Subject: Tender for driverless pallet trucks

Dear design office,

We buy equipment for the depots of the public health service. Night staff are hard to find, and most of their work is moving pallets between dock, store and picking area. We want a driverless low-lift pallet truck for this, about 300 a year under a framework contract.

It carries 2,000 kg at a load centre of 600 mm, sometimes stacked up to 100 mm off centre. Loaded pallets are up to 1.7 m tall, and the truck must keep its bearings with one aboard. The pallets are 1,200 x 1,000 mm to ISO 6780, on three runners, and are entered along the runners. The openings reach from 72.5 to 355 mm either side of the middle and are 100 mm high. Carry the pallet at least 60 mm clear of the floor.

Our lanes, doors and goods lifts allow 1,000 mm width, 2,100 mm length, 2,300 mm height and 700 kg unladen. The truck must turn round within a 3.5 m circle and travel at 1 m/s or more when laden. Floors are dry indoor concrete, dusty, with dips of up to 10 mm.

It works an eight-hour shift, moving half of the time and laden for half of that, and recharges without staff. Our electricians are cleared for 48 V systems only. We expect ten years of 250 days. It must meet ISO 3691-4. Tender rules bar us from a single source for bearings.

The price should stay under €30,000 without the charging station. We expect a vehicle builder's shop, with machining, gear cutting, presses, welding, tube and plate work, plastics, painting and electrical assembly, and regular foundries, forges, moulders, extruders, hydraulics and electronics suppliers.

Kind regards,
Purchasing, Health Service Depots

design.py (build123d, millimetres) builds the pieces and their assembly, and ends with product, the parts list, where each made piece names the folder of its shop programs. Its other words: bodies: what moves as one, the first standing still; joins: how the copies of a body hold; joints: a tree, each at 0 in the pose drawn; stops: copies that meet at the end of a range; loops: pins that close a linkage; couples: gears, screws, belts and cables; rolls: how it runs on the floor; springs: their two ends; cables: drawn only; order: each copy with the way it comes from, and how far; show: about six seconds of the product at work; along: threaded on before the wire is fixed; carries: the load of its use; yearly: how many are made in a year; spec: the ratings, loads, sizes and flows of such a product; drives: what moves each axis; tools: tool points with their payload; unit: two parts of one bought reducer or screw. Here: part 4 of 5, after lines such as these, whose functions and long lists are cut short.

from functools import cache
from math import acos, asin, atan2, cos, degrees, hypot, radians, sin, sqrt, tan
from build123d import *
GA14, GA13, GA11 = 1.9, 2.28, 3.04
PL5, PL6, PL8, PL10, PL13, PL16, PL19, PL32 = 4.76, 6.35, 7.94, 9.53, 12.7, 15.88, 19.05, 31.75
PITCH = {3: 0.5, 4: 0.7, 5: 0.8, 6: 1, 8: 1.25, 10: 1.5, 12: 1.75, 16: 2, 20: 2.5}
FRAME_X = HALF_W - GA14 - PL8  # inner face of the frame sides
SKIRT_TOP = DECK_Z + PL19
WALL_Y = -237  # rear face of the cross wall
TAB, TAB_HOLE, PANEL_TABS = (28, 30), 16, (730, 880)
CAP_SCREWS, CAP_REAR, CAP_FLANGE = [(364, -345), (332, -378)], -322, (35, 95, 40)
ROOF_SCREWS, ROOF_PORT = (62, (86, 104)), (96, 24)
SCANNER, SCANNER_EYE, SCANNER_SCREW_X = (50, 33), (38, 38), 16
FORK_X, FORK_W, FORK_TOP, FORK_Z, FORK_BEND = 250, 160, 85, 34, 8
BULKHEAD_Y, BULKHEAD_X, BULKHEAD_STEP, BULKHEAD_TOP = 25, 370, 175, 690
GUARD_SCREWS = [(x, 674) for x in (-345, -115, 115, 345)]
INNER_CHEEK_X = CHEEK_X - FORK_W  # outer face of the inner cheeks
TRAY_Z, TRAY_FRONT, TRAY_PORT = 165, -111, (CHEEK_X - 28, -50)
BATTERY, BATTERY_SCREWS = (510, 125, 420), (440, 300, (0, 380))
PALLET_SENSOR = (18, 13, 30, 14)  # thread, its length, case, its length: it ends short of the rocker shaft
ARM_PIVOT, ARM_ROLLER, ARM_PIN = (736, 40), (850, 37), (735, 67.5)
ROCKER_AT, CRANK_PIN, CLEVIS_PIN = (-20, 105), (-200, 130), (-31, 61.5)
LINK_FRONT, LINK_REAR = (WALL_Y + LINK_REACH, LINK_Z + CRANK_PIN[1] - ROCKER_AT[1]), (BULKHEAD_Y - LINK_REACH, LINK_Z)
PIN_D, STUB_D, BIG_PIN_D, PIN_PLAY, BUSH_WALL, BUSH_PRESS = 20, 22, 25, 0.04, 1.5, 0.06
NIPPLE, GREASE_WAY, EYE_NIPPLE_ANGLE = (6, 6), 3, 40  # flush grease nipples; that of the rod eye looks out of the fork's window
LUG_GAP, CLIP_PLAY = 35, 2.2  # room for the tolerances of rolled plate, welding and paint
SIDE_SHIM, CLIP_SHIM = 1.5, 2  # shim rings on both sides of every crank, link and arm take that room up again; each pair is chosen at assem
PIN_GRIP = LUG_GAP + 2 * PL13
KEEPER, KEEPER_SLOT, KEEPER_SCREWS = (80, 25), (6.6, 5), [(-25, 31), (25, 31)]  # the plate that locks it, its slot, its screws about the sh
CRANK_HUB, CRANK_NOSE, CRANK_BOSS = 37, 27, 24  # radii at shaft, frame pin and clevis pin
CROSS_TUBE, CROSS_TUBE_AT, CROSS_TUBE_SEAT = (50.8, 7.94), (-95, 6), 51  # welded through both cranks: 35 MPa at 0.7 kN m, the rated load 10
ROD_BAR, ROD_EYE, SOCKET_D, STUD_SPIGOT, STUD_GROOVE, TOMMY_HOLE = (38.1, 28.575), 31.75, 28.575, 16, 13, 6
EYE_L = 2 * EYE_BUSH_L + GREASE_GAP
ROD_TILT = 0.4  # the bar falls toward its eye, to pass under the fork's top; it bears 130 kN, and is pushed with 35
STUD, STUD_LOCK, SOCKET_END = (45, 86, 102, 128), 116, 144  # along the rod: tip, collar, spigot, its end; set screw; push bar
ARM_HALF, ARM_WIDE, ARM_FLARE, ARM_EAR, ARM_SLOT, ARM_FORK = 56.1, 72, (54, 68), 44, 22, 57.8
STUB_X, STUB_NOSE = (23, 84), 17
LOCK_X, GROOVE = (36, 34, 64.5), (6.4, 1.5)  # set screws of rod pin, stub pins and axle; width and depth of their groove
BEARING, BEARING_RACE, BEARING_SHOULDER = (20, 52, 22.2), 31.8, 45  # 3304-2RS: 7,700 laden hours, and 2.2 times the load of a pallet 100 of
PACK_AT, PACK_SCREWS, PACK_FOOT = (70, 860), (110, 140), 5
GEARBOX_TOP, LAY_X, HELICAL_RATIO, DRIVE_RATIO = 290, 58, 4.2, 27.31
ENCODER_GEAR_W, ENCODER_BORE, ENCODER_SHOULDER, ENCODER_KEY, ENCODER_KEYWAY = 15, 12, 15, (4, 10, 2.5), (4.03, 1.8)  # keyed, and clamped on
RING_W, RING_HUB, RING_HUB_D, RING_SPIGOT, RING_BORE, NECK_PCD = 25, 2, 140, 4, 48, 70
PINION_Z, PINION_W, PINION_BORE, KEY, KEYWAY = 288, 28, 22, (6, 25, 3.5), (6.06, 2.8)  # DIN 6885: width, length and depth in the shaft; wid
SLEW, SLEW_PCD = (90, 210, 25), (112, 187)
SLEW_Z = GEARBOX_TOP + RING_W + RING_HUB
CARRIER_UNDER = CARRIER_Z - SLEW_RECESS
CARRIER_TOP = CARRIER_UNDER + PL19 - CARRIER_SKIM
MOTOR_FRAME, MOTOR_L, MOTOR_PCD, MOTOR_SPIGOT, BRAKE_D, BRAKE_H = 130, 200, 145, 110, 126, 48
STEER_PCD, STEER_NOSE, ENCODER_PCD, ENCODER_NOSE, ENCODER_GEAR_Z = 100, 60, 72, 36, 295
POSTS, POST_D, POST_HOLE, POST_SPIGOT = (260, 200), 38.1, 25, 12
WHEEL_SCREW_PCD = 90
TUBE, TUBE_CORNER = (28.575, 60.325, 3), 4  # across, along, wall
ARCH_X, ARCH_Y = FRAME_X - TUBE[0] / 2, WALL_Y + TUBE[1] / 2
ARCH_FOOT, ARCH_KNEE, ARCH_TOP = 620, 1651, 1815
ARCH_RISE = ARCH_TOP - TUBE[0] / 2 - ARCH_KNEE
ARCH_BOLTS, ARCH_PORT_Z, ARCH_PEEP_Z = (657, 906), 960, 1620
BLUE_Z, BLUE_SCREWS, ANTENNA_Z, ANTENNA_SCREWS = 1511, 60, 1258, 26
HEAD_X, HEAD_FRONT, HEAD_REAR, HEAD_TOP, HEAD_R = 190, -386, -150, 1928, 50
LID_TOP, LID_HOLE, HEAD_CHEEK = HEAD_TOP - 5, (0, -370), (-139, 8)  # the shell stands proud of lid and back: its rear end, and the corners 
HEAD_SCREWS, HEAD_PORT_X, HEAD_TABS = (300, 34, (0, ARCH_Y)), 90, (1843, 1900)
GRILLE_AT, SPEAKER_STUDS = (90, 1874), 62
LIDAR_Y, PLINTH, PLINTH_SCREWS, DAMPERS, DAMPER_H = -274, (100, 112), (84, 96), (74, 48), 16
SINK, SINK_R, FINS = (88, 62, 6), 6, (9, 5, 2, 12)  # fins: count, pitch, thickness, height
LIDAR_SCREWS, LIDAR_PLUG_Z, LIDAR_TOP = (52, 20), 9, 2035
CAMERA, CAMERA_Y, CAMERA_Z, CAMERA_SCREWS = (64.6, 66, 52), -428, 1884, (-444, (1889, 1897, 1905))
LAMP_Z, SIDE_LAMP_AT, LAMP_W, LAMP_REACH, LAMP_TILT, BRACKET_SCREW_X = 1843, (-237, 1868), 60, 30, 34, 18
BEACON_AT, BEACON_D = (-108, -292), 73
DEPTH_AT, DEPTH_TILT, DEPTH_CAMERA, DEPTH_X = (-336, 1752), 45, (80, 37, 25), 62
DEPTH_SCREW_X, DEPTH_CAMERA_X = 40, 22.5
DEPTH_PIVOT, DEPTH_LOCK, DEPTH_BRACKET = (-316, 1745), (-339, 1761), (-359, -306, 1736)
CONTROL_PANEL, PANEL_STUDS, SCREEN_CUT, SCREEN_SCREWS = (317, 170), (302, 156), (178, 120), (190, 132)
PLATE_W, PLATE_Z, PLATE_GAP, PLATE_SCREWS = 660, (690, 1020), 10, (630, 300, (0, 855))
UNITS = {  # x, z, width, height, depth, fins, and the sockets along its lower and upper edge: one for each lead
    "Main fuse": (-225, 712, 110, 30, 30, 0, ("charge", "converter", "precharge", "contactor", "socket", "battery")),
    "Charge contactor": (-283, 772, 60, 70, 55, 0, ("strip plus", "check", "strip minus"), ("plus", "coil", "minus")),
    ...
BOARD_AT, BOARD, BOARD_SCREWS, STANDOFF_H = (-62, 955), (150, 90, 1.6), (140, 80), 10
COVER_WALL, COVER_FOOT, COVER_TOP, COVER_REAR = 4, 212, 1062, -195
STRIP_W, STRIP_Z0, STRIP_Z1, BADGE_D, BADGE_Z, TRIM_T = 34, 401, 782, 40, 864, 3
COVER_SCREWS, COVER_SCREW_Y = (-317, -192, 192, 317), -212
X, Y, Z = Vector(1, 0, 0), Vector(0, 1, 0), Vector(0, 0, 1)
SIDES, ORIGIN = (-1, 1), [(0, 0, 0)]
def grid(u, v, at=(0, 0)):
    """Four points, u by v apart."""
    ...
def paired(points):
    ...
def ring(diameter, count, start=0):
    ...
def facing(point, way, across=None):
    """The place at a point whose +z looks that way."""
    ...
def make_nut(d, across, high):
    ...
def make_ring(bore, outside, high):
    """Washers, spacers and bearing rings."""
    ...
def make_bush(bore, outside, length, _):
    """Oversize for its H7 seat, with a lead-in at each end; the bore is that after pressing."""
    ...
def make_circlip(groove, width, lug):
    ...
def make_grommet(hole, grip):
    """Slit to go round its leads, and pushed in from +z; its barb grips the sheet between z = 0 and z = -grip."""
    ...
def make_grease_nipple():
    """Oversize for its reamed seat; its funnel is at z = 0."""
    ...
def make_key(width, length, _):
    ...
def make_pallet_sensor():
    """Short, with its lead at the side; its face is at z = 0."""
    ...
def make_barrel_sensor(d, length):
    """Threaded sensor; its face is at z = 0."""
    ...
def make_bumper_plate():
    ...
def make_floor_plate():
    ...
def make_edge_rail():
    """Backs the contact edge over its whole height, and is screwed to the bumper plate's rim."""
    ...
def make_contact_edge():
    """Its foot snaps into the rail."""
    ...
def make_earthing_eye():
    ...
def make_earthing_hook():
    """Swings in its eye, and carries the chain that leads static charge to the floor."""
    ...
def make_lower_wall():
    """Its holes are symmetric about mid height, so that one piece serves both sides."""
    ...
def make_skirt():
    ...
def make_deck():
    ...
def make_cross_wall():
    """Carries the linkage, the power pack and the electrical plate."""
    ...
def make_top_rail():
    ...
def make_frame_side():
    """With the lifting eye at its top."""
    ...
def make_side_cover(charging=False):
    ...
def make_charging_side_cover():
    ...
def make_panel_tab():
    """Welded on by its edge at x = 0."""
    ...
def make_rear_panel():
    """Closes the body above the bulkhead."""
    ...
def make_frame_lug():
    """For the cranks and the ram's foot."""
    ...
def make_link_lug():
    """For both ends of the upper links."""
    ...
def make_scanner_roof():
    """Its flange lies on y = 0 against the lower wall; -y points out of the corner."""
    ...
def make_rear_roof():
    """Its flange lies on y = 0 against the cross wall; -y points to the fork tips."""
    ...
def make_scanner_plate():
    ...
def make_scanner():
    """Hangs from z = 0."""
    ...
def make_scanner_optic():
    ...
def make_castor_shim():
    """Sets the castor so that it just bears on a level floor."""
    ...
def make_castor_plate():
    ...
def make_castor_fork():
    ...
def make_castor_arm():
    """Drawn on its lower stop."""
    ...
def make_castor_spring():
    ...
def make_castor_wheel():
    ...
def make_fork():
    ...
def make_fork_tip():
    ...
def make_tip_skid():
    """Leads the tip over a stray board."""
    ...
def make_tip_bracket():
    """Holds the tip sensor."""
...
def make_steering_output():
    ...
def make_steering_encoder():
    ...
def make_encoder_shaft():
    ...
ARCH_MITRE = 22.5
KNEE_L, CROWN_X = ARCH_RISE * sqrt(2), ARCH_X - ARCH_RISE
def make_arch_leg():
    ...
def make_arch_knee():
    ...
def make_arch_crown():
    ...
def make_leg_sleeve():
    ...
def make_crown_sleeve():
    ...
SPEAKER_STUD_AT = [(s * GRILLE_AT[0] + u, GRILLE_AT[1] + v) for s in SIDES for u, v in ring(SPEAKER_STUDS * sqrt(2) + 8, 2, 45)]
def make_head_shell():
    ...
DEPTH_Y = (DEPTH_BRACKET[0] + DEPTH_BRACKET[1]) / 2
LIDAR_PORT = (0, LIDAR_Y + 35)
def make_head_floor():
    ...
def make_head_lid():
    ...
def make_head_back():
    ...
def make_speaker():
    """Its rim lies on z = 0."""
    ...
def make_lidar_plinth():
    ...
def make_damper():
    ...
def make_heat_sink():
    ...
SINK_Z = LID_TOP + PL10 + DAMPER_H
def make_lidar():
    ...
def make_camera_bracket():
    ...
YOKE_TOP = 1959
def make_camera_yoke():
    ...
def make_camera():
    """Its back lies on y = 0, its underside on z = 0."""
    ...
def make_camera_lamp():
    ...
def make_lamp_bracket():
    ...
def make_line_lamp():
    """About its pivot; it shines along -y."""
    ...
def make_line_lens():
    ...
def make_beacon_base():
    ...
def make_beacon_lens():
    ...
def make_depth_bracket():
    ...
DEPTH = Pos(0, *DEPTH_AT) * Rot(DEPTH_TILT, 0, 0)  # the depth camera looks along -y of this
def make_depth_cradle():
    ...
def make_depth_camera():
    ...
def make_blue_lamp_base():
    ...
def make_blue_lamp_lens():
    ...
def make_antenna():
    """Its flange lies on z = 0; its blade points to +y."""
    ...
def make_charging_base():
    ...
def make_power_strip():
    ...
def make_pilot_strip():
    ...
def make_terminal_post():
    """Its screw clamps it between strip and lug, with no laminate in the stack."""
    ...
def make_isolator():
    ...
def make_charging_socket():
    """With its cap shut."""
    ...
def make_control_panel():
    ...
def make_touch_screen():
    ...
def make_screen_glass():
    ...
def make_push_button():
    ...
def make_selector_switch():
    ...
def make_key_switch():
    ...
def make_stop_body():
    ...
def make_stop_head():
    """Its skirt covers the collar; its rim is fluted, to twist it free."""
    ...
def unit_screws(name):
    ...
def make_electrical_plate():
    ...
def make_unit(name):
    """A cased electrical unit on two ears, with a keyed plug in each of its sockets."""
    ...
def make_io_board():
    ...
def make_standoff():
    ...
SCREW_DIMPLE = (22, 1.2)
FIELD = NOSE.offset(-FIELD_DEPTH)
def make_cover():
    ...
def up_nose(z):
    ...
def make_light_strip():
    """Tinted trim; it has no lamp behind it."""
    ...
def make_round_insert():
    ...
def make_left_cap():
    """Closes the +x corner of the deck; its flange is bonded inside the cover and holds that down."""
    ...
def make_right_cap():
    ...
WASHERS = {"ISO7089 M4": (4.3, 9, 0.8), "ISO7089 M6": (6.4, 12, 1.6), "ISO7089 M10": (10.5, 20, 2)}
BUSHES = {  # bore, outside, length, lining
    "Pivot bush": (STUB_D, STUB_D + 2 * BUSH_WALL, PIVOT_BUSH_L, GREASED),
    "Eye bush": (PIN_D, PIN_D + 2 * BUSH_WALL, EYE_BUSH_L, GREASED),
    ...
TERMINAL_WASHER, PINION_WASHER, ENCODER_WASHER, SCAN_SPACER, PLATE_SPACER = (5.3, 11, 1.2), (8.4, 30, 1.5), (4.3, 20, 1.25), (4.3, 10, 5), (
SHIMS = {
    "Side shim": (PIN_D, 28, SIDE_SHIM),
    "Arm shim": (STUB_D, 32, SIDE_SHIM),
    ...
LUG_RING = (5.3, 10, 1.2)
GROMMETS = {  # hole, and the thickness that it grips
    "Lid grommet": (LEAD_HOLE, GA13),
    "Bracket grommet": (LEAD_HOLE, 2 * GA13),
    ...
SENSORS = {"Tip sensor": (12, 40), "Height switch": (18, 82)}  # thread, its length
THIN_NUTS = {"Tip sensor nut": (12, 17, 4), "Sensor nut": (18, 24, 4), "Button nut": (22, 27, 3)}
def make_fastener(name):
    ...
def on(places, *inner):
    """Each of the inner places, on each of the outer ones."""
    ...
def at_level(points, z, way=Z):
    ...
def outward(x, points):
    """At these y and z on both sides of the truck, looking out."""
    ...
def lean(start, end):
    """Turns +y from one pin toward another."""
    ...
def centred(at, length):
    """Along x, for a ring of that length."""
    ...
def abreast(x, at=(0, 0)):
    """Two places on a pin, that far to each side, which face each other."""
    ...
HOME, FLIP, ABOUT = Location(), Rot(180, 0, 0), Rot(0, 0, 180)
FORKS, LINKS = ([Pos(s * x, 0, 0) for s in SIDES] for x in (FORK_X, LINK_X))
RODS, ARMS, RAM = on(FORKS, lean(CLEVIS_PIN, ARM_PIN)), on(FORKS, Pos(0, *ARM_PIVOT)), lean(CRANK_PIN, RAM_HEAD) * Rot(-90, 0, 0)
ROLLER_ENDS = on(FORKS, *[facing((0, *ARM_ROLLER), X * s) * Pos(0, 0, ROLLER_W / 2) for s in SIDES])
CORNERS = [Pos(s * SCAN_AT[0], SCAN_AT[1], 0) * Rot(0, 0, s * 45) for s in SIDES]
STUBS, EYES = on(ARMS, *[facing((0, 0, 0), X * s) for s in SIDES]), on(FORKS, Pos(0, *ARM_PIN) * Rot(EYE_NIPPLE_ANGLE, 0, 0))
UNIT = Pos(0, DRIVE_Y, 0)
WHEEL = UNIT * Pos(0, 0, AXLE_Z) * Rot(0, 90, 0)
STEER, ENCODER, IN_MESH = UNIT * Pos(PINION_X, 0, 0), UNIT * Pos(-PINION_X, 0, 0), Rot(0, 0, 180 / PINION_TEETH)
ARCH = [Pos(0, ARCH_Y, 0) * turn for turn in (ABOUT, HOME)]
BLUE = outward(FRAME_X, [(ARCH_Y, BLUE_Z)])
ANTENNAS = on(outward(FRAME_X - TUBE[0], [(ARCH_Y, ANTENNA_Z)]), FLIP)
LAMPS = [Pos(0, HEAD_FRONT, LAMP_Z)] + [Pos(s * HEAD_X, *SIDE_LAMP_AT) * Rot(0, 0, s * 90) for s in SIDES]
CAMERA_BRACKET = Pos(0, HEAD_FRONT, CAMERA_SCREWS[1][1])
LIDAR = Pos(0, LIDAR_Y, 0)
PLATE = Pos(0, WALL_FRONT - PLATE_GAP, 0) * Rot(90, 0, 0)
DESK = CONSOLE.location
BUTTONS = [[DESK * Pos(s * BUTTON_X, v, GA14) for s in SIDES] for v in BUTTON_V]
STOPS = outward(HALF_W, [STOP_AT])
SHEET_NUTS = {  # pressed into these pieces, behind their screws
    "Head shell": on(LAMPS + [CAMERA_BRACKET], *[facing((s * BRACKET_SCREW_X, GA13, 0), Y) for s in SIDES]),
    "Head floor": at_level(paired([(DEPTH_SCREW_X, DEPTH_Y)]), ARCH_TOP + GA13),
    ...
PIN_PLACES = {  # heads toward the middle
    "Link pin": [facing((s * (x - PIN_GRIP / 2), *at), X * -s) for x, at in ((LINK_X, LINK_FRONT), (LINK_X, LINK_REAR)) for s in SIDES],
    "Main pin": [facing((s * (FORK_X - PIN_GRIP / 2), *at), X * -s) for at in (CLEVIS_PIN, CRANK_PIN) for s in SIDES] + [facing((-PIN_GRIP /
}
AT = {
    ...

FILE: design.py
    "Battery": [Pos(0, BULKHEAD_Y, TRAY_Z + PL5)],
    "Battery screw": [facing((x, BULKHEAD_Y + PL8, z), Y) for x, z in grid(*BATTERY_SCREWS)],
    "Lift guard": [HOME],
    "Guard flap": [HOME],
    "Guard screw": [facing((x, BULKHEAD_Y + PL8 + GA14, z), Y) for x, z in GUARD_SCREWS],
    # lift linkage
    "Rocker shaft": [Pos(0, *ROCKER_AT)],
    "Bell crank": on(FORKS, Pos(0, *ROCKER_AT)),
    "Cross tube": [Pos(0, *ROCKER_AT) * centred(CROSS_TUBE_AT, 2 * FORK_X + PL32)],
    "Shaft sleeve": abreast(FORK_X - PL32 / 2 - 0.15, ROCKER_AT),
    "Shaft shim": abreast(INNER_CHEEK_X + SIDE_SHIM, ROCKER_AT),
    "Keeper plate": [Pos(KEEPER_X, *ROCKER_AT)],
    "Keeper screw": [Pos(KEEPER_X, *ROCKER_AT) * facing((-PL6 / 2, *at), -X) for at in KEEPER_SCREWS],
    "Shaft bush": on(FORKS, centred(ROCKER_AT, BUSHES["Shaft bush"][2])),
    "Crank bush": on(FORKS, centred(CRANK_PIN, BUSHES["Crank bush"][2])),
    "Clevis bush": on(FORKS, *abreast(PL32 / 2, CLEVIS_PIN)),
    "Eye bush": on(FORKS, *abreast(EYE_L / 2, ARM_PIN)),
    "Link bush": on(LINKS, *[centred(at, BUSHES["Link bush"][2]) for at in (LINK_FRONT, LINK_REAR)]),
    "Grease nipple": on(STUBS, Pos(0, 0, STUB_X[1])) + on(EYES, facing((0, PIN_D / 2 + BUSH_WALL + NIPPLE[1] + 0.5, 0), Y)) + on(FORKS, facing((0, CLEVIS_PIN[0], CLEVIS_PIN[1] - CRANK_BOSS), -Z)),
    "Upper link": on(LINKS, lean(LINK_FRONT, LINK_REAR)),
    **PIN_PLACES,
    "Link circlip": on(PIN_PLACES["Link pin"], Pos(0, 0, -CLIP_AT - 0.05) * FLIP),
    "Main circlip": on(PIN_PLACES["Main pin"], Pos(0, 0, -CLIP_AT - 0.05) * FLIP),
    "Link shim": on(PIN_PLACES["Link pin"], Pos(0, 0, -PIN_GRIP) * FLIP),
    "Main shim": on(PIN_PLACES["Main pin"], Pos(0, 0, -PIN_GRIP) * FLIP),
    "Side shim": [place for at in (LINK_FRONT, LINK_REAR) for place in on(LINKS, *abreast(LUG_GAP / 2, at))],
    "Crank shim": [place for at in (CLEVIS_PIN, CRANK_PIN) for place in on(FORKS, *abreast(LUG_GAP / 2, at))],
    "Arm shim": on(ARMS, *abreast(ARM_HALF + SIDE_SHIM)),
    "Clevis": RODS,
    "Rod stud": on(RODS, Rot(-90, 0, 0)),
    "Rod socket": on(RODS, Rot(-90, 0, 0)),
    "Push rod": on(RODS, Pos(0, SOCKET_END, -ROD_BAR[1] / 2) * Rot(-ROD_TILT, 0, 0)),
    "Rod eye": on(EYES, centred((0, 0), 0)),
    "Roller arm": ARMS,
    "Stub pin": STUBS,
    "Rod pin": on(FORKS, centred(ARM_PIN, 0)),
    "Roller axle": on(FORKS, centred(ARM_ROLLER, 0)),
    "Lock screw": on(ARMS, *[facing(centre + way * (diameter / 2 - GROOVE[1] + 8), way) for centre, way, diameter, _ in ARM_LOCKS]) + on(RODS, facing((0, STUD_LOCK, -STUD_GROOVE / 2 - 8), -Z)),
    "Roller hub": on(FORKS, centred(ARM_ROLLER, 0)),
    "Roller tread": on(FORKS, centred(ARM_ROLLER, 0)),
    "Bearing outer ring": on(ROLLER_ENDS, Pos(0, 0, -BEARING[2])),
    "Bearing inner ring": on(ROLLER_ENDS, Pos(0, 0, -BEARING[2])),
    "Ram barrel": [RAM],
    "Ram rod": [RAM],
    "Power pack": [Pos(PACK_AT[0], WALL_Y, PACK_AT[1])],
    "Pack screw": [facing((x, WALL_Y + PACK_FOOT, z), Y) for x, z in grid(*PACK_SCREWS, PACK_AT)],
    # drive and steering unit
    "Carrier post": on([UNIT], *at_level(grid(*POSTS), SKIRT_TOP)),
    "Carrier": [UNIT * Pos(0, 0, CARRIER_UNDER)],
    "Carrier screw": on([UNIT], *at_level(grid(*POSTS), CARRIER_UNDER + PL19)),
    "Slew outer ring": [UNIT * Pos(0, 0, SLEW_Z)],
    "Slew inner ring": [UNIT * Pos(0, 0, SLEW_Z)],
    "Slew screw": on([UNIT], *at_level(ring(SLEW_PCD[1], 12, 15), SLEW_Z + 8.6, -Z)),
    "Ring gear": [UNIT * Pos(0, 0, GEARBOX_TOP)],
    "Ring screw": on([UNIT], *at_level(ring(SLEW_PCD[0], 12, 15), GEARBOX_TOP, -Z)),
    "Gearbox housing": [UNIT],
    "Gearbox input": [UNIT],
    "Gearbox lay shaft": [UNIT * Pos(LAY_X, 0, 0)],
    "Gearbox output": [WHEEL],
    "Neck screw": on([UNIT], *at_level(ring(NECK_PCD, 6), SLEW_Z + RING_SPIGOT)),
    "Wheel centre": [WHEEL],
    "Drive tyre": [WHEEL],
    "Wheel screw": on([WHEEL], *at_level(ring(WHEEL_SCREW_PCD, 5), -8, -Z)),
    "Drive stator": [UNIT * Pos(0, 0, CARRIER_TOP)],
    "Drive rotor": [UNIT * Pos(0, 0, CARRIER_TOP)],
    "Drive brake": [UNIT * Pos(0, 0, CARRIER_TOP + MOTOR_L)],
    "Drive encoder": [UNIT * Pos(0, 0, CARRIER_TOP + MOTOR_L + BRAKE_H)],
    "Motor screw": on([UNIT], *at_level(ring(MOTOR_PCD, 4, 45), CARRIER_TOP + 12)),
    "Steering motor": [STEER * Pos(0, 0, CARRIER_TOP)],
    "Steering output": [STEER * IN_MESH * Pos(0, 0, CARRIER_TOP)],
    "Steering screw": on([STEER], *at_level(ring(STEER_PCD, 4, 45), CARRIER_TOP + 10)),
    "Steering pinion": [STEER * IN_MESH * Pos(0, 0, PINION_Z)],
    "Pinion key": [STEER * IN_MESH * Pos(PINION_BORE / 2 - KEY[2], 0, PINION_Z + PINION_W / 2)],
    "Pinion washer": [STEER * Pos(0, 0, PINION_Z) * FLIP],
    "Pinion screw": [STEER * Pos(0, 0, PINION_Z - PINION_WASHER[2]) * FLIP],
    "Steering encoder": [ENCODER * Pos(0, 0, CARRIER_TOP)],
    "Encoder shaft": [ENCODER * IN_MESH * Pos(0, 0, CARRIER_TOP)],
    "Encoder screw": on([ENCODER], *at_level(ring(ENCODER_PCD, 2, 90), CARRIER_TOP + 5)),
    "Encoder pinion": [ENCODER * IN_MESH * Pos(0, 0, ENCODER_GEAR_Z)],
    "Encoder key": [ENCODER * IN_MESH * Pos(ENCODER_BORE / 2 - ENCODER_KEY[2], 0, ENCODER_GEAR_Z + ENCODER_GEAR_W / 2)],
    "Encoder washer": [ENCODER * Pos(0, 0, ENCODER_GEAR_Z) * FLIP],
    "Encoder end screw": [ENCODER * Pos(0, 0, ENCODER_GEAR_Z - ENCODER_WASHER[2]) * FLIP],
    # arch and head
    "Arch leg": on(ARCH, Pos(ARCH_X, 0, ARCH_FOOT)),
    "Arch knee": on(ARCH, Pos(ARCH_X, 0, ARCH_KNEE) * Rot(0, -2 * ARCH_MITRE, 0)),
    "Arch crown": [Pos(CROWN_X, ARCH_Y, ARCH_KNEE + ARCH_RISE) * Rot(0, -90, 0)],
    "Leg sleeve": outward(FRAME_X - TUBE[0], [(ARCH_Y, z) for z in ARCH_BOLTS]),
    "Crown sleeve": at_level(grid(*HEAD_SCREWS), ARCH_TOP - TUBE[0]),
    "Arch washer": outward(FRAME_X + PL8, [(ARCH_Y, z) for z in ARCH_BOLTS]),
    "Arch bolt": outward(FRAME_X + PL8 + WASHERS["ISO7089 M10"][2], [(ARCH_Y, z) for z in ARCH_BOLTS]),
    "Arch nut": on(outward(FRAME_X - TUBE[0], [(ARCH_Y, z) for z in ARCH_BOLTS]), FLIP),
    "Blue lamp base": BLUE,
    "Blue lamp lens": BLUE,
    "Antenna": ANTENNAS,
    "Flange screw": on(BLUE, *at_level(ring(BLUE_SCREWS, 2, 90), 3)) + on(ANTENNAS, *at_level(ring(ANTENNA_SCREWS, 2), 3)),
    "Leg grommet": on(outward(FRAME_X - TUBE[0], [(ARCH_Y, ARCH_PORT_Z)]), FLIP),
    "Head grommet": at_level(paired([(HEAD_PORT_X, ARCH_Y)]), ARCH_TOP + GA13),
    "Head shell": [HOME],
    "Head floor": [Pos(0, 0, ARCH_TOP)],
    "Head lid": [Pos(0, 0, LID_TOP)],
    "Head nut": at_level(grid(*HEAD_SCREWS), ARCH_TOP + GA13),
    "Sheet nut": sum(SHEET_NUTS.values(), []),
    "Head screw": at_level(grid(*HEAD_SCREWS), ARCH_TOP - TUBE[0], -Z),
    "Head back": [Pos(0, HEAD_REAR, 0)],
    "Back screw": [facing((x, HEAD_REAR + PL5, z), Y) for x, z in paired([(HEAD_X - GA13 - TAB_HOLE, z) for z in HEAD_TABS])],
    "Speaker": [facing((x, HEAD_FRONT + GA13, z), Y, Z) for x, z in paired([GRILLE_AT])],
    "Speaker stud": [facing((x, HEAD_FRONT, z), Y) for x, z in SPEAKER_STUD_AT],
    "Speaker nut": [facing((x, HEAD_FRONT + GA13 + 2, z), Y) for x, z in SPEAKER_STUD_AT],
    "Lidar plinth": [LIDAR * Pos(0, 0, LID_TOP)],
    "Plinth screw": on([LIDAR], *at_level(grid(*PLINTH_SCREWS), LID_TOP + PL10)),
    "Damper": on([LIDAR], *at_level(grid(*DAMPERS), LID_TOP + PL10)),
    "Heat sink": [LIDAR * Pos(0, 0, SINK_Z)],
    "Damper screw": on([LIDAR], *at_level(grid(*DAMPERS), SINK_Z + SINK[2])),
    "Lidar": [LIDAR * Pos(0, 0, SINK_Z + SINK[2])],
    "Lidar screw": on([LIDAR], *at_level(grid(*LIDAR_SCREWS), SINK_Z, -Z)),
    "Camera bracket": [CAMERA_BRACKET],
    "Camera yoke": [Pos(0, CAMERA_SCREWS[0], YOKE_TOP)],
    "Camera": [Pos(0, CAMERA_Y, CAMERA_Z)],
    "Camera lamp": [facing((x, CAMERA_Y - CAMERA[1] + 2, CAMERA_Z + CAMERA[2] / 2 + z), -Y) for x, z in grid(36, 22)],
    "Camera screw": outward(CAMERA[0] / 2 + GA14 + GA13, [(CAMERA_SCREWS[0], z) for z in CAMERA_SCREWS[1]]),
    "Lamp bracket": LAMPS,
    "Line lamp": on(LAMPS, Pos(0, -LAMP_REACH, 0) * Rot(LAMP_TILT, 0, 0)),
    "Line lens": on(LAMPS, Pos(0, -LAMP_REACH, 0) * Rot(LAMP_TILT, 0, 0)),
    "Lamp screw": on(LAMPS, *outward(LAMP_W / 2 + GA13, [(-LAMP_REACH, 0)])),
    "Bracket screw": on(LAMPS + [CAMERA_BRACKET], *[facing((s * BRACKET_SCREW_X, -GA13, 0), -Y) for s in SIDES]) + at_level(paired([(DEPTH_SCREW_X, DEPTH_Y)]), ARCH_TOP - GA13, -Z),
    "Frame grommet": on(CORNERS, facing((0, -PL5, ROOF_PORT[0]), -Y)) + at_level(paired([TRAY_PORT]), TRAY_Z + PL5),
    "Lid grommet": [Pos(*LIDAR_PORT, LID_TOP)],
    "Bracket grommet": on(LAMPS + [CAMERA_BRACKET], facing((0, -GA13, 0), -Y)) + at_level([(0, DEPTH_Y)], ARCH_TOP - GA13, -Z),
    "Beacon base": [Pos(*BEACON_AT, ARCH_TOP)],
    "Beacon lens": [Pos(*BEACON_AT, ARCH_TOP)],
    "Depth bracket": [HOME],
    "Depth cradle": [DEPTH],
    "Depth camera": [DEPTH],
    "Depth screw": [DEPTH * facing((s * DEPTH_CAMERA_X, DEPTH_CAMERA[1] / 2 + GA13, 0), Y) for s in SIDES],
    "Cradle screw": outward(DEPTH_X + GA13, [DEPTH_PIVOT, DEPTH_LOCK]),
    # electrical plate
    "Electrical plate": [PLATE],
    "Plate spacer": on([PLATE], *at_level(grid(*PLATE_SCREWS), -PLATE_GAP)),
    "Plate screw": on([PLATE], *at_level(grid(*PLATE_SCREWS), GA11)),
    **{name: [PLATE * Pos(x, z, GA11)] for name, (x, z, *_) in UNITS.items()},
    "Unit screw": on([PLATE], *at_level([p for name in UNITS for p in unit_screws(name)], GA11 + 3)),
    "Standoff": on([PLATE], *at_level(grid(*BOARD_SCREWS, BOARD_AT), GA11)),
    "IO board": [PLATE * Pos(*BOARD_AT, GA11 + STANDOFF_H)],
    "Board screw": on([PLATE], *at_level(grid(*BOARD_SCREWS, BOARD_AT), GA11 + STANDOFF_H + BOARD[2])),
    # cover and console
    "Cover": [HOME],
    "Right cap": [Pos(0, 0, SKIRT_TOP)],
    "Left cap": [Pos(0, 0, SKIRT_TOP)],
    "Cap screw": at_level(paired(CAP_SCREWS), SKIRT_TOP + GA14),
    "Cover washer": at_level([(x, COVER_SCREW_Y) for x in COVER_SCREWS], COVER_TOP - SCREW_DIMPLE[1]),
    "Cover screw": at_level([(x, COVER_SCREW_Y) for x in COVER_SCREWS], COVER_TOP - SCREW_DIMPLE[1] + WASHERS["ISO7089 M6"][2]),
    "Light strip": [FIELD.location * Pos(0, up_nose((STRIP_Z0 + STRIP_Z1) / 2), 0)],
    "Round insert": [FIELD.location * Pos(0, up_nose(BADGE_Z), 0)],
    "Control panel": [DESK],
    "Panel stud": on([DESK], *at_level(grid(*PANEL_STUDS), GA14, -Z)),
    "Panel washer": on([DESK], *at_level(grid(*PANEL_STUDS), -COVER_WALL, -Z)),
    "Panel nut": on([DESK], *at_level(grid(*PANEL_STUDS), -COVER_WALL - WASHERS["ISO7089 M4"][2], -Z)),
    "Touch screen": [DESK * Pos(0, 0, GA14)],
    "Screen glass": [DESK * Pos(0, 0, GA14)],
    "Screen screw": on([DESK], *at_level(grid(*SCREEN_SCREWS), 0, -Z)),
    "Push button": BUTTONS[0],
    "Key switch": BUTTONS[1][:1],
    "Selector switch": BUTTONS[1][1:],
    "Button nut": on(STOPS + BUTTONS[0] + BUTTONS[1], Pos(0, 0, -GA14) * FLIP * Rot(0, 0, 90)) + [Pos(*BEACON_AT, ARCH_TOP + GA13)],
}


def placed(name, piece):
    return [at * piece for at in AT[name]]


if __name__ == "__main__":
    assembly = Compound(children=[
        *placed("Floor plate", make_floor_plate()),  # Floor plate
        *placed("Lower wall", make_lower_wall()),  # Lower wall
        *placed("Deck", make_deck()),  # Deck
        *placed("Cross wall", make_cross_wall()),  # Cross wall
        *placed("Skirt", make_skirt()),  # Skirt

        *placed("Wall grommet", make_grommet(*GROMMETS["Wall grommet"])),  # Wall grommet
        *placed("Deck grommet", make_grommet(*GROMMETS["Deck grommet"])),  # Deck grommet
        *placed("Frame side", make_frame_side()),  # Frame side
        *placed("Top rail", make_top_rail()),  # Top rail
        *placed("Frame lug", make_frame_lug()),  # Frame lug
        *placed("Link lug", make_link_lug()),  # Link lug
        *placed("Panel tab", make_panel_tab()),  # Panel tab
        *placed("Bumper plate", make_bumper_plate()),  # Bumper plate
        *placed("Bumper screw", make_fastener("Bumper screw")),  # Bumper screw
        *placed("Edge rail", make_edge_rail()),  # Edge rail
        *placed("Rail screw", make_fastener("Rail screw")),  # Rail screw
        *placed("Contact edge", make_contact_edge()),  # Contact edge
        *placed("Earthing eye", make_earthing_eye()),  # Earthing eye
        *placed("Earthing hook", make_earthing_hook()),  # Earthing hook
        *placed("Castor shim", make_castor_shim()),  # Castor shim
        *placed("Castor plate", make_castor_plate()),  # Castor plate
        *placed("Castor fork", make_castor_fork()),  # Castor fork
        *placed("Castor arm", make_castor_arm()),  # Castor arm
        *placed("Castor spring", make_castor_spring()),  # Castor spring
        *placed("Castor wheel", make_castor_wheel()),  # Castor wheel
        *placed("Castor screw", make_fastener("Castor screw")),  # Castor screw
        *placed("Scanner roof", make_scanner_roof()),  # Scanner roof
        *placed("Roof screw", make_fastener("Roof screw")),  # Roof screw
        *placed("Rear roof", make_rear_roof()),  # Rear roof
        *placed("Rear roof screw", make_fastener("Rear roof screw")),  # Rear roof screw
        *placed("Scanner plate", make_scanner_plate()),  # Scanner plate
        *placed("Scanner spacer", make_ring(*SCAN_SPACER)),  # Scanner spacer
        *placed("Levelling screw", make_fastener("Levelling screw")),  # Levelling screw
        *placed("Lock nut", make_fastener("Lock nut")),  # Lock nut
        *placed("Scanner", make_scanner()),  # Scanner
        *placed("Scanner optic", make_scanner_optic()),  # Scanner optic
        *placed("Scanner screw", make_fastener("Scanner screw")),  # Scanner screw
        *placed("Charging side cover", make_charging_side_cover()),  # Charging side cover
        *placed("Side cover", make_side_cover()),  # Side cover
        *placed("Side screw", make_fastener("Side screw")),  # Side screw
        *placed("Stop button", make_stop_body()),  # Stop button
        *placed("Stop head", make_stop_head()),  # Stop head
        *placed("Isolator", make_isolator()),  # Isolator
        *placed("Charging socket", make_charging_socket()),  # Charging socket
        *placed("Service screw", make_fastener("Service screw")),  # Service screw
        *placed("Rear panel", make_rear_panel()),  # Rear panel
        *placed("Rear screw", make_fastener("Rear screw")),  # Rear screw
        *placed("Charging base", make_charging_base()),  # Charging base
        *placed("Power strip", make_power_strip()),  # Power strip
        *placed("Pilot strip", make_pilot_strip()),  # Pilot strip
        *placed("Contact screw", make_fastener("Contact screw")),  # Contact screw
        *placed("Terminal screw", make_fastener("Terminal screw")),  # Terminal screw
        *placed("Terminal post", make_terminal_post()),  # Terminal post
        *placed("Terminal washer", make_ring(*TERMINAL_WASHER)),  # Terminal washer
        *placed("Terminal nut", make_fastener("Terminal nut")),  # Terminal nut
        *placed("Cable lug", make_ring(*LUG_RING)),  # Cable lug
        *placed("Charging washer", make_fastener("Charging washer")),  # Charging washer
        *placed("Charging screw", make_fastener("Charging screw")),  # Charging screw
        *placed("Fork", make_fork()),  # Fork
        *placed("Fork tip", make_fork_tip()),  # Fork tip
        *placed("Tip skid", make_tip_skid()),  # Tip skid
        *placed("Fork stiffener", make_fork_stiffener()),  # Fork stiffener
        *placed("Heel doubler", make_heel_doubler()),  # Heel doubler
        *placed("Pivot doubler", make_pivot_doubler()),  # Pivot doubler
        *placed("Entry lug", make_entry_lug()),  # Entry lug
        *placed("Bulkhead", make_bulkhead()),  # Bulkhead
        *placed("Outer cheek", make_outer_cheek()),  # Outer cheek
        *placed("Inner cheek", make_inner_cheek()),  # Inner cheek
        *placed("Battery tray", make_battery_tray()),  # Battery tray
        *placed("Ram beam", make_ram_beam()),  # Ram beam
        *placed("Ram lug", make_ram_lug()),  # Ram lug
        *placed("Pivot bush", make_bush(*BUSHES["Pivot bush"])),  # Pivot bush
        *placed("Entry roller", make_entry_roller()),  # Entry roller
        *placed("Shoulder screw", make_shoulder_screw()),  # Shoulder screw
        *placed("Tip bracket", make_tip_bracket()),  # Tip bracket
        *placed("Tip screw", make_fastener("Tip screw")),  # Tip screw
        *placed("Tip sensor", make_barrel_sensor(*SENSORS["Tip sensor"])),  # Tip sensor
        *placed("Tip sensor nut", make_nut(*THIN_NUTS["Tip sensor nut"])),  # Tip sensor nut
        *placed("Pallet sensor", make_pallet_sensor()),  # Pallet sensor
        *placed("Height switch", make_barrel_sensor(*SENSORS["Height switch"])),  # Height switch
        *placed("Sensor nut", make_nut(*THIN_NUTS["Sensor nut"])),  # Sensor nut
        *placed("Battery", make_battery()),  # Battery
        *placed("Battery screw", make_fastener("Battery screw")),  # Battery screw
        *placed("Lift guard", make_lift_guard()),  # Lift guard
        *placed("Guard flap", make_guard_flap()),  # Guard flap
        *placed("Guard screw", make_fastener("Guard screw")),  # Guard screw
        *placed("Rocker shaft", make_rocker_shaft()),  # Rocker shaft
        *placed("Bell crank", make_bell_crank()),  # Bell crank
        *placed("Cross tube", make_cross_tube()),  # Cross tube
        *placed("Shaft sleeve", make_shaft_sleeve()),  # Shaft sleeve
        *placed("Shaft shim", make_ring(*SHIMS["Shaft shim"])),  # Shaft shim
        *placed("Keeper plate", make_keeper_plate()),  # Keeper plate
        *placed("Keeper screw", make_fastener("Keeper screw")),  # Keeper screw
        *placed("Shaft bush", make_bush(*BUSHES["Shaft bush"])),  # Shaft bush
        *placed("Crank bush", make_bush(*BUSHES["Crank bush"])),  # Crank bush
        *placed("Clevis bush", make_bush(*BUSHES["Clevis bush"])),  # Clevis bush
        *placed("Eye bush", make_bush(*BUSHES["Eye bush"])),  # Eye bush
        *placed("Link bush", make_bush(*BUSHES["Link bush"])),  # Link bush
        *placed("Grease nipple", make_grease_nipple()),  # Grease nipple
        *placed("Upper link", make_upper_link()),  # Upper link
        *placed("Link pin", make_link_pin()),  # Link pin
        *placed("Main pin", make_main_pin()),  # Main pin
        *placed("Link circlip", make_circlip(19, 2.6, 4)),  # Link circlip
        *placed("Main circlip", make_circlip(23.9, 3, 4.4)),  # Main circlip
        *placed("Link shim", make_ring(*SHIMS["Link shim"])),  # Link shim
        *placed("Main shim", make_ring(*SHIMS["Main shim"])),  # Main shim
        *placed("Side shim", make_ring(*SHIMS["Side shim"])),  # Side shim
        *placed("Crank shim", make_ring(*SHIMS["Crank shim"])),  # Crank shim
        *placed("Arm shim", make_ring(*SHIMS["Arm shim"])),  # Arm shim
        *placed("Clevis", make_clevis()),  # Clevis
        *placed("Rod stud", make_rod_stud()),  # Rod stud
        *placed("Rod socket", make_rod_socket()),  # Rod socket
        *placed("Push rod", make_push_rod()),  # Push rod
        *placed("Rod eye", make_rod_eye()),  # Rod eye
        *placed("Roller arm", make_roller_arm()),  # Roller arm
        *placed("Stub pin", make_stub_pin()),  # Stub pin
        *placed("Rod pin", make_rod_pin()),  # Rod pin
        *placed("Roller axle", make_roller_axle()),  # Roller axle
        *placed("Lock screw", make_fastener("Lock screw")),  # Lock screw
        *placed("Roller hub", make_roller_hub()),  # Roller hub
        *placed("Roller tread", make_roller_tread()),  # Roller tread
        *placed("Bearing outer ring", make_ring(BEARING_RACE + 0.1, *BEARING[1:])),  # Bearing outer ring
        *placed("Bearing inner ring", make_ring(BEARING[0], BEARING_RACE, BEARING[2])),  # Bearing inner ring
        *placed("Ram barrel", make_ram_barrel()),  # Ram barrel
        *placed("Ram rod", make_ram_rod()),  # Ram rod
        *placed("Power pack", make_power_pack()),  # Power pack
        *placed("Pack screw", make_fastener("Pack screw")),  # Pack screw
        *placed("Carrier post", make_carrier_post()),  # Carrier post
        *placed("Carrier", make_carrier()),  # Carrier
        *placed("Carrier screw", make_fastener("Carrier screw")),  # Carrier screw
        *placed("Slew outer ring", make_slew_outer_ring()),  # Slew outer ring
        *placed("Slew inner ring", make_slew_inner_ring()),  # Slew inner ring
        *placed("Slew screw", make_fastener("Slew screw")),  # Slew screw
        *placed("Ring gear", make_ring_gear()),  # Ring gear
        *placed("Ring screw", make_fastener("Ring screw")),  # Ring screw
        *placed("Gearbox housing", make_gearbox_housing()),  # Gearbox housing
        *placed("Gearbox input", make_gearbox_input()),  # Gearbox input
        *placed("Gearbox lay shaft", make_gearbox_lay_shaft()),  # Gearbox lay shaft
        *placed("Gearbox output", make_gearbox_output()),  # Gearbox output
        *placed("Neck screw", make_fastener("Neck screw")),  # Neck screw
        *placed("Wheel centre", make_wheel_centre()),  # Wheel centre
        *placed("Drive tyre", make_drive_tyre()),  # Drive tyre
        *placed("Wheel screw", make_fastener("Wheel screw")),  # Wheel screw
        *placed("Drive stator", make_drive_stator()),  # Drive stator
        *placed("Drive rotor", make_drive_rotor()),  # Drive rotor
        *placed("Drive brake", make_drive_brake()),  # Drive brake
        *placed("Drive encoder", make_drive_encoder()),  # Drive encoder
        *placed("Motor screw", make_fastener("Motor screw")),  # Motor screw
        *placed("Steering motor", make_steering_motor()),  # Steering motor
        *placed("Steering output", make_steering_output()),  # Steering output
        *placed("Steering screw", make_fastener("Steering screw")),  # Steering screw
        *placed("Steering pinion", make_steering_pinion()),  # Steering pinion
        *placed("Pinion key", make_key(*KEY)),  # Pinion key
        *placed("Pinion washer", make_ring(*PINION_WASHER)),  # Pinion washer
        *placed("Pinion screw", make_fastener("Pinion screw")),  # Pinion screw
        *placed("Steering encoder", make_steering_encoder()),  # Steering encoder
        *placed("Encoder shaft", make_encoder_shaft()),  # Encoder shaft
        *placed("Encoder screw", make_fastener("Encoder screw")),  # Encoder screw
        *placed("Encoder pinion", make_encoder_pinion()),  # Encoder pinion
        *placed("Encoder key", make_key(*ENCODER_KEY)),  # Encoder key
        *placed("Encoder washer", make_ring(*ENCODER_WASHER)),  # Encoder washer
        *placed("Encoder end screw", make_fastener("Encoder end screw")),  # Encoder end screw
        *placed("Arch leg", make_arch_leg()),  # Arch leg
        *placed("Arch knee", make_arch_knee()),  # Arch knee
        *placed("Arch crown", make_arch_crown()),  # Arch crown
        *placed("Leg sleeve", make_leg_sleeve()),  # Leg sleeve
        *placed("Crown sleeve", make_crown_sleeve()),  # Crown sleeve
        *placed("Arch washer", make_fastener("Arch washer")),  # Arch washer
        *placed("Arch bolt", make_fastener("Arch bolt")),  # Arch bolt
        *placed("Arch nut", make_fastener("Arch nut")),  # Arch nut
        *placed("Blue lamp base", make_blue_lamp_base()),  # Blue lamp base
        *placed("Blue lamp lens", make_blue_lamp_lens()),  # Blue lamp lens
        *placed("Antenna", make_antenna()),  # Antenna
        *placed("Flange screw", make_fastener("Flange screw")),  # Flange screw
        *placed("Leg grommet", make_grommet(*GROMMETS["Leg grommet"])),  # Leg grommet
        *placed("Head grommet", make_grommet(*GROMMETS["Head grommet"])),  # Head grommet
        *placed("Head shell", make_head_shell()),  # Head shell
        *placed("Head floor", make_head_floor()),  # Head floor
        *placed("Head lid", make_head_lid()),  # Head lid
        *placed("Head nut", make_fastener("Head nut")),  # Head nut
        *placed("Sheet nut", make_fastener("Sheet nut")),  # Sheet nut
        *placed("Head screw", make_fastener("Head screw")),  # Head screw
        *placed("Head back", make_head_back()),  # Head back
        *placed("Back screw", make_fastener("Back screw")),  # Back screw
        *placed("Speaker", make_speaker()),  # Speaker
        *placed("Speaker stud", make_fastener("Speaker stud")),  # Speaker stud
        *placed("Speaker nut", make_fastener("Speaker nut")),  # Speaker nut
        *placed("Lidar plinth", make_lidar_plinth()),  # Lidar plinth
        *placed("Plinth screw", make_fastener("Plinth screw")),  # Plinth screw
        *placed("Damper", make_damper()),  # Damper
        *placed("Heat sink", make_heat_sink()),  # Heat sink
        *placed("Damper screw", make_fastener("Damper screw")),  # Damper screw
        *placed("Lidar", make_lidar()),  # Lidar
        *placed("Lidar screw", make_fastener("Lidar screw")),  # Lidar screw
        *placed("Camera bracket", make_camera_bracket()),  # Camera bracket
        *placed("Camera yoke", make_camera_yoke()),  # Camera yoke
        *placed("Camera", make_camera()),  # Camera
        *placed("Camera lamp", make_camera_lamp()),  # Camera lamp
        *placed("Camera screw", make_fastener("Camera screw")),  # Camera screw
        *placed("Lamp bracket", make_lamp_bracket()),  # Lamp bracket
        *placed("Line lamp", make_line_lamp()),  # Line lamp
        *placed("Line lens", make_line_lens()),  # Line lens
        *placed("Lamp screw", make_fastener("Lamp screw")),  # Lamp screw
        *placed("Bracket screw", make_fastener("Bracket screw")),  # Bracket screw
        *placed("Frame grommet", make_grommet(*GROMMETS["Frame grommet"])),  # Frame grommet
        *placed("Lid grommet", make_grommet(*GROMMETS["Lid grommet"])),  # Lid grommet
        *placed("Bracket grommet", make_grommet(*GROMMETS["Bracket grommet"])),  # Bracket grommet
        *placed("Beacon base", make_beacon_base()),  # Beacon base
        *placed("Beacon lens", make_beacon_lens()),  # Beacon lens
        *placed("Depth bracket", make_depth_bracket()),  # Depth bracket
        *placed("Depth cradle", make_depth_cradle()),  # Depth cradle
        *placed("Depth camera", make_depth_camera()),  # Depth camera
        *placed("Depth screw", make_fastener("Depth screw")),  # Depth screw
        *placed("Cradle screw", make_fastener("Cradle screw")),  # Cradle screw
        *placed("Electrical plate", make_electrical_plate()),  # Electrical plate
        *placed("Plate spacer", make_ring(*PLATE_SPACER)),  # Plate spacer
        *placed("Plate screw", make_fastener("Plate screw")),  # Plate screw
        *placed("Main fuse", make_unit("Main fuse")),  # Main fuse
        *placed("Charge contactor", make_unit("Charge contactor")),  # Charge contactor
        *placed("Main contactor", make_unit("Main contactor")),  # Main contactor
        *placed("Charge diode", make_unit("Charge diode")),  # Charge diode
        *placed("Precharge unit", make_unit("Precharge unit")),  # Precharge unit
        *placed("Fuse block", make_unit("Fuse block")),  # Fuse block
        *placed("Converter", make_unit("Converter")),  # Converter
        *placed("Traction drive", make_unit("Traction drive")),  # Traction drive
        *placed("Supply block", make_unit("Supply block")),  # Supply block
        *placed("Docking relay", make_unit("Docking relay")),  # Docking relay
        *placed("Network switch", make_unit("Network switch")),  # Network switch
        *placed("Steering drive", make_unit("Steering drive")),  # Steering drive
        *placed("Safety controller", make_unit("Safety controller")),  # Safety controller
        *placed("Computer", make_unit("Computer")),  # Computer
        *placed("Unit screw", make_fastener("Unit screw")),  # Unit screw
        *placed("Standoff", make_standoff()),  # Standoff
        *placed("IO board", make_io_board()),  # IO board
        *placed("Board screw", make_fastener("Board screw")),  # Board screw
        *placed("Cover", make_cover()),  # Cover
        *placed("Right cap", make_right_cap()),  # Right cap
        *placed("Left cap", make_left_cap()),  # Left cap
        *placed("Cap screw", make_fastener("Cap screw")),  # Cap screw
        *placed("Cover washer", make_fastener("Cover washer")),  # Cover washer
        *placed("Cover screw", make_fastener("Cover screw")),  # Cover screw
        *placed("Light strip", make_light_strip()),  # Light strip
        *placed("Round insert", make_round_insert()),  # Round insert
        *placed("Control panel", make_control_panel()),  # Control panel
        *placed("Panel stud", make_fastener("Panel stud")),  # Panel stud
        *placed("Panel washer", make_fastener("Panel washer")),  # Panel washer
        *placed("Panel nut", make_fastener("Panel nut")),  # Panel nut
        *placed("Touch screen", make_touch_screen()),  # Touch screen
        *placed("Screen glass", make_screen_glass()),  # Screen glass
        *placed("Screen screw", make_fastener("Screen screw")),  # Screen screw
        *placed("Push button", make_push_button()),  # Push button
        *placed("Key switch", make_key_switch()),  # Key switch
        *placed("Selector switch", make_selector_switch()),  # Selector switch
        *placed("Button nut", make_nut(*THIN_NUTS["Button nut"])),  # Button nut
    ])

# ---------------------------------------------------------------- materials and bought parts

BLACK, GREY, BLUE_COVER, ORANGE = "#343436 paint", "#48484a paint", "#5e6390 paint", "#d9582b paint"
MILD, STRONG, SHEET, ALLOY = "mild steel S235", "structural steel S355", "steel DC01", "alloy steel 42CrMo4"
MADE = [
    (MILD, BLACK, ["Floor plate", "Lower wall", "Deck", "Cross wall", "Skirt", "Frame side", "Top rail", "Panel tab", "Bumper plate", "Scanner roof", "Rear roof", "Tip bracket", "Arch leg", "Arch knee", "Arch crown", "Leg sleeve", "Crown sleeve"]),
    (STRONG, BLACK, ["Carrier post", "Frame lug", "Link lug", "Tip skid", "Fork stiffener", "Heel doubler", "Pivot doubler", "Entry lug", "Bulkhead", "Outer cheek", "Inner cheek", "Battery tray", "Ram beam", "Ram lug"]),
    (STRONG, BLACK, ["Fork", "Fork tip"]),  # ordered as S355MC, the cold-forming grade, for their tight bends
    (STRONG, BLACK, ["Bell crank", "Cross tube", "Upper link", "Carrier"]),
    (STRONG, ORANGE, ["Rod socket", "Push rod", "Rod eye"]),
    (SHEET, BLACK, ["Charging side cover", "Side cover", "Rear panel", "Lift guard", "Right cap", "Left cap", "Control panel", "Lamp bracket", "Depth bracket", "Depth cradle"]),
    (SHEET, GREY, ["Head shell", "Head floor", "Head lid", "Camera bracket", "Camera yoke"]),
    (MILD, GREY, ["Head back", "Lidar plinth"]),
    (MILD, "zinc steel", ["Castor shim", "Scanner plate", "Keeper plate", "Shaft sleeve"]),
    (STRONG, "zinc steel", ["Clevis"]),
    (ALLOY, "zinc steel", ["Rod stud"]),
    ("galvanised steel DX51D", "zinc steel", ["Electrical plate"]),
    ("cast steel", ORANGE, ["Roller arm"]),
    (ALLOY, "bright steel", ["Link pin", "Main pin", "Rod pin", "Roller axle", "Rocker shaft", "Steering pinion", "Ring gear"]),
    (ALLOY, ORANGE, ["Stub pin"]),
    ("steel C45", "bright steel", ["Encoder pinion"]),
    ("acetal (POM)", "white plastic", ["Entry roller"]),
    ("phenolic laminate", "#3a3a3c plastic", ["Charging base"]),
    ("copper", "copper", ["Power strip", "Pilot strip", "Terminal post"]),
    ("aluminium 6061-T6", "aluminium", ["Heat sink"]),
    ("aluminium 6063-T6", BLACK, ["Edge rail"]),
    ("ABS", BLUE_COVER, ["Cover"]),
    ("acrylic", "#303032 plastic", ["Light strip", "Round insert"]),
    ("FR4", "green plastic", ["IO board"]),
]


def tapped(d, points, way, depth, male=False, pitch=None):
    """Threads that start at these points and run that way."""
    return [{"male": male, "d": d, "pitch": pitch or PITCH[d], "from": list(p), "to": list(Vector(p) + way * depth)} for p in points]


def level(points, z):
    return [(*p, z) for p in points]


CASE, BRIGHT = "#2a2a2c plastic", "bright steel"
BUTTON_THREAD = tapped(22, ORIGIN, -Z, 16, True, 1.5)
BOUGHT = {  # what is ordered: its parts as (name, material, finish, grams, threads)
    "safety contact edge 25 x 30 with snap foot for a C-rail, 1.6 m, 8.2 kOhm": [("Contact edge", "rubber EPDM", "black rubber", 1000, [])],
    "self-adhesive lip strip 40 x 1.5, 720 long": [("Guard flap", "rubber EPDM", "black rubber", 52, [])],
    "earthing chain swing hook on an M5 eye": [("Earthing eye", "steel", "zinc steel", 2.4, tapped(5, ORIGIN, Z, 10, True)), ("Earthing hook", "steel", "zinc steel", 0.9, [])],
    "spring-loaded swivel castor, top plate 130 x 105, 125 x 50 polyurethane, 400 kg, travel 16, preload 540 N": [
        ("Castor plate", "steel", "zinc steel", 1200, []),
        ("Castor fork", "steel", "zinc steel", 1250, []),
        ("Castor arm", "steel", "zinc steel", 750, []),
        ("Castor spring", "spring steel", "blackened steel", 110, []),
        ("Castor wheel", "polyurethane on iron", "#d8b23a plastic", 1700, []),
    ],
    "2D laser scanner 270 deg, 24 V 3 W, Ethernet and two safe outputs": [("Scanner", "aluminium", "#3a94e6 paint", 130, tapped(4, level(paired([(SCANNER_SCREW_X, 0)]), 0), -Z, 8)), ("Scanner optic", "PC", "black plastic", 40, [])],
    "rubber sleeve, bore 4.3, outside 10, 6 long, squeezed to 5": [("Scanner spacer", "rubber EPDM", "black rubber", 0.4, [])],
    "crimp ring lug M5, tinned copper": [("Cable lug", "copper", "tin-plated steel", 0.6, [])],
    "conical spring washer DIN 6796 M5, 5.3 x 11 x 1.2, drawn flat": [("Terminal washer", "spring steel", "zinc steel", 0.7, [])],
    "battery isolator switch 48 V 250 A, lockable, flange mounted": [("Isolator", "PA6", "#c81e1e plastic", 260, [])],
    "charging socket 60 V 50 A with cap and pilot contact, flange mounted": [("Charging socket", "PA6", CASE, 180, [])],
    "aluminium round spacer M6 x 10, plain, outside 12": [("Plate spacer", "aluminium", "aluminium", 2.2, [])],
    "emergency stop button 22 mm, 40 mm mushroom on a yellow ground, twist release, 2 NC": [("Stop button", "PA6", "#e6d21e plastic", 45, BUTTON_THREAD), ("Stop head", "PA6", "#e01414 plastic", 15, [])],
    "push button 22 mm, 1 NO, 24 V": [("Push button", "PA6", CASE, 35, BUTTON_THREAD)],
    "key selector switch 22 mm, 2 positions, 24 V": [("Key switch", "PA6", CASE, 60, BUTTON_THREAD)],
    "selector switch 22 mm, 3 positions, 24 V": [("Selector switch", "PA6", CASE, 40, BUTTON_THREAD)],
    "shoulder screw 12 x 25, M10, ISO 7379, 12.9": [("Shoulder screw", "steel", BRIGHT, 45, tapped(10, [(0, 0, -3)], -Z, 13, True))],
    "lithium iron phosphate battery 51.2 V 80 Ah, 160 A, with management, protection, fuse and thermistors": [("Battery", "steel", "#3c4148 paint", 44000, tapped(8, [(x, 0, z - TRAY_Z - PL5) for x, z in grid(*BATTERY_SCREWS)], -Y, 16))],
    "flush drive-in grease nipple 6 x 6": [("Grease nipple", "steel", "zinc steel", 1.1, [])],
    "short-bodied diffuse photoelectric sensor M18x1 x 13, lead at the side, 24 V PNP": [("Pallet sensor", "PBT", CASE, 25, tapped(PALLET_SENSOR[0], [(0, 0, -0.5)], -Z, PALLET_SENSOR[1] - 0.5, True, 1))],
    "shaft circlip DIN 471 20 x 1.2, groove 19 x 1.3": [("Link circlip", "spring steel", "blackened steel", 1.3, [])],
    "shaft circlip DIN 471 25 x 1.2, groove 23.9 x 1.3": [("Main circlip", "spring steel", "blackened steel", 1.9, [])],
    "heavy-duty load roller 74 x 110, hard polyurethane 60 Shore D on steel, bearing seats 52, 1,400 kg": [("Roller hub", "steel", BRIGHT, 1050, []), ("Roller tread", "polyurethane", "#d8a846 plastic", 170, [])],
    "double-row angular contact ball bearing 3304-2RS, 20 x 52 x 22.2, C 23.6 kN, C0 14.6 kN, sealed and greased": [("Bearing outer ring", "bearing steel", BRIGHT, 155, []), ("Bearing inner ring", "bearing steel", BRIGHT, 70, [])],
    "single-acting hydraulic cylinder 50/30 x 92, eyes for 25 mm pins, 180 bar": [("Ram barrel", "steel", BLACK, 3600, []), ("Ram rod", "steel", "chrome", 2100, [])],
    "hydraulic power pack 48 V 1.2 kW, 3.5 l/min, with relief valve at 150 bar, check valve, 24 V lowering valve, pressure-compensated flow regulator 3.5 l/min and 24 V start contactor, foot mounted": [("Power pack", "steel", "#55595e paint", 14300, [])],
    "bolted crossed roller bearing 90 x 210 x 25, static 76.8 kN": [("Slew outer ring", "bearing steel", BRIGHT, 2800, []), ("Slew inner ring", "bearing steel", BRIGHT, 2100, tapped(8, level(ring(SLEW_PCD[0], 12, 15), 0), Z, SLEW[2]))],
    "helical-bevel wheel gearbox 27.31:1, 450 N m, 1,200 kg wheel load, oil filled": [
        ("Gearbox housing", "cast iron", "#55595e paint", 11500, tapped(10, level(ring(NECK_PCD, 6), GEARBOX_TOP), -Z, 18)),
        ("Gearbox input", "steel", BRIGHT, 520, []),
        ("Gearbox lay shaft", "steel", BRIGHT, 1400, []),
        ("Gearbox output", "steel", BRIGHT, 3300, tapped(10, level(ring(WHEEL_SCREW_PCD, 5), 4), Z, 18)),
    ],
    "drive wheel 230 x 75, polyurethane on iron, 1,200 kg": [("Wheel centre", "cast iron", "#55595e paint", 5200, []), ("Drive tyre", "polyurethane", "#d8b23a plastic", 1050, [])],
    "servo motor 48 V 2.5 kW, 7.96 N m, 61 A, 3,000 rpm, with 24 V 16 N m spring brake and two-output safety encoder": [("Drive stator", "aluminium", BLACK, 10500, []), ("Drive rotor", "steel", BRIGHT, 4600, []), ("Drive brake", "steel", BRIGHT, 2900, []), ("Drive encoder", "PA6", CASE, 150, [])],
    "servo gear motor 48 V 0.4 kW, 1.27 N m, 10 A, with 100:1 planetary gearbox and encoder": [("Steering motor", "aluminium", BLACK, 4600, []), ("Steering output", "steel", BRIGHT, 700, tapped(8, [(0, 0, PINION_Z + 0.5 - CARRIER_TOP)], Z, 19))],
    "round-ended shaft key 6 x 6 x 25, DIN 6885": [("Pinion key", "steel C45", BRIGHT, 6.7, [])],
    "large or penny washer M8, 30 x 1.5, zinc steel": [("Pinion washer", "steel", "zinc steel", 7.7, [])],
    "multiturn absolute safety encoder 58 mm, keyed 12 mm shaft, 24 V, CANopen Safety": [("Steering encoder", "aluminium", "aluminium", 330, []), ("Encoder shaft", "steel", BRIGHT, 115, tapped(4, [(0, 0, ENCODER_GEAR_Z + 0.5 - CARRIER_TOP)], Z, 12))],
    "round-ended shaft key 4 x 4 x 10, DIN 6885": [("Encoder key", "steel C45", BRIGHT, 1.1, [])],
    "large or penny washer M4, 20 x 1.25, zinc steel": [("Encoder washer", "steel", "zinc steel", 2.9, [])],
    "blue LED warning lamp 24 V 3 W": [("Blue lamp base", "aluminium", GREY, 60, []), ("Blue lamp lens", "PC", "#1414e6 plastic", 15, [])],
    "dual-band Wi-Fi antenna, flange mounted": [("Antenna", "ABS", CASE, 40, [])],
    "speaker 84 mm, 8 ohm 10 W": [("Speaker", "steel", "black paint", 180, [])],
    "rubber buffer mount 12 x 16 M4, stud 8 mm and tapped hole": [("Damper", "rubber NR", "black rubber", 6, tapped(4, ORIGIN, -Z, 8, True) + tapped(4, [(0, 0, DAMPER_H)], -Z, 8))],
    "3D lidar 360 deg, 24 V 6.5 W, Ethernet": [("Lidar", "aluminium", "#1e1e20 plastic", 265, tapped(3, level(grid(*LIDAR_SCREWS), 0), Z, 7))],
    "code camera with four lamps, 24 V 5 W, Ethernet": [("Camera", "aluminium", GREY, 280, [t for s in SIDES for t in tapped(3, [(s * CAMERA[0] / 2, CAMERA_SCREWS[0] - CAMERA_Y, z - CAMERA_Z) for z in CAMERA_SCREWS[1]], X * -s, 8)]), ("Camera lamp", "PC", "#f0e614 plastic", 0.3, [])],
    "red LED line lamp 24 V 8 W": [("Line lamp", "aluminium", BLACK, 160, [t for s in SIDES for t in tapped(4, [(s * LAMP_W / 2, 0, 0)], X * -s, 9)]), ("Line lens", "PC", "#8c2424 plastic", 4, [])],
    "green LED beacon 24 V 2 W, 22 mm stud": [("Beacon base", "ABS", CASE, 40, tapped(22, ORIGIN, Z, 12, True, 1.5)), ("Beacon lens", "PC", "#14dc28 plastic", 35, [])],
    "depth camera 5 V 3 W, USB 3": [("Depth camera", "aluminium", "#3a3a3c paint", 110, tapped(3, paired([(DEPTH_CAMERA_X, DEPTH_CAMERA[1] / 2, 0)]), -Y, 8))],
    "7 inch touch screen 24 V 7 W, Ethernet": [("Touch screen", "ABS", "#242426 plastic", 560, tapped(3, level(grid(*SCREEN_SCREWS), 0), Z, 5)), ("Screen glass", "glass", "#dfe2e6 plastic", 37, [])],
    "brass board standoff M3 x 10, male-female": [("Standoff", "brass", "brass", 2.2, tapped(3, ORIGIN, -Z, 6, True) + tapped(3, [(0, 0, STANDOFF_H)], -Z, 7))],
    "two-pole DC contactor 48 V 100 A, 24 V coil, with mirror contact": [("Charge contactor", "PA6", CASE, 480, [])],
    "ideal diode module 80 V 100 A": [("Charge diode", "aluminium", "aluminium", 150, [])],
    "docking relay, 24 V coil with series diode, 1 NO": [("Docking relay", "PA6", CASE, 60, [])],
    "precharge unit 48 V: relay with 24 V coil and mirror contact, resistor 22 ohm 50 W": [("Precharge unit", "aluminium", "aluminium", 160, [])],
    "fused distribution block 24 V, six ways of 4 A": [("Supply block", "PA6", CASE, 140, [])],
    "DC contactor 48 V 200 A, 24 V coil, with mirror contact": [("Main contactor", "PA6", CASE, 430, [])],
    "fuse 100 A 80 V in covered holder, with fused taps of 50 A, 50 A, 10 A and 5 A": [("Main fuse", "PA6", CASE, 240, [])],
    "covered fuse block 80 V, ways of 80 A, 40 A and 15 A, with negative bar": [("Fuse block", "PA6", CASE, 320, [])],
    "servo drive 48 V, 70 A, 160 A peak, 24 V logic supply, CANopen, safe torque off": [("Traction drive", "aluminium", "aluminium", 1700, [])],
    "servo drive 48 V, 12 A, 30 A peak, 24 V logic supply, CANopen, safe torque off": [("Steering drive", "aluminium", "aluminium", 480, [])],
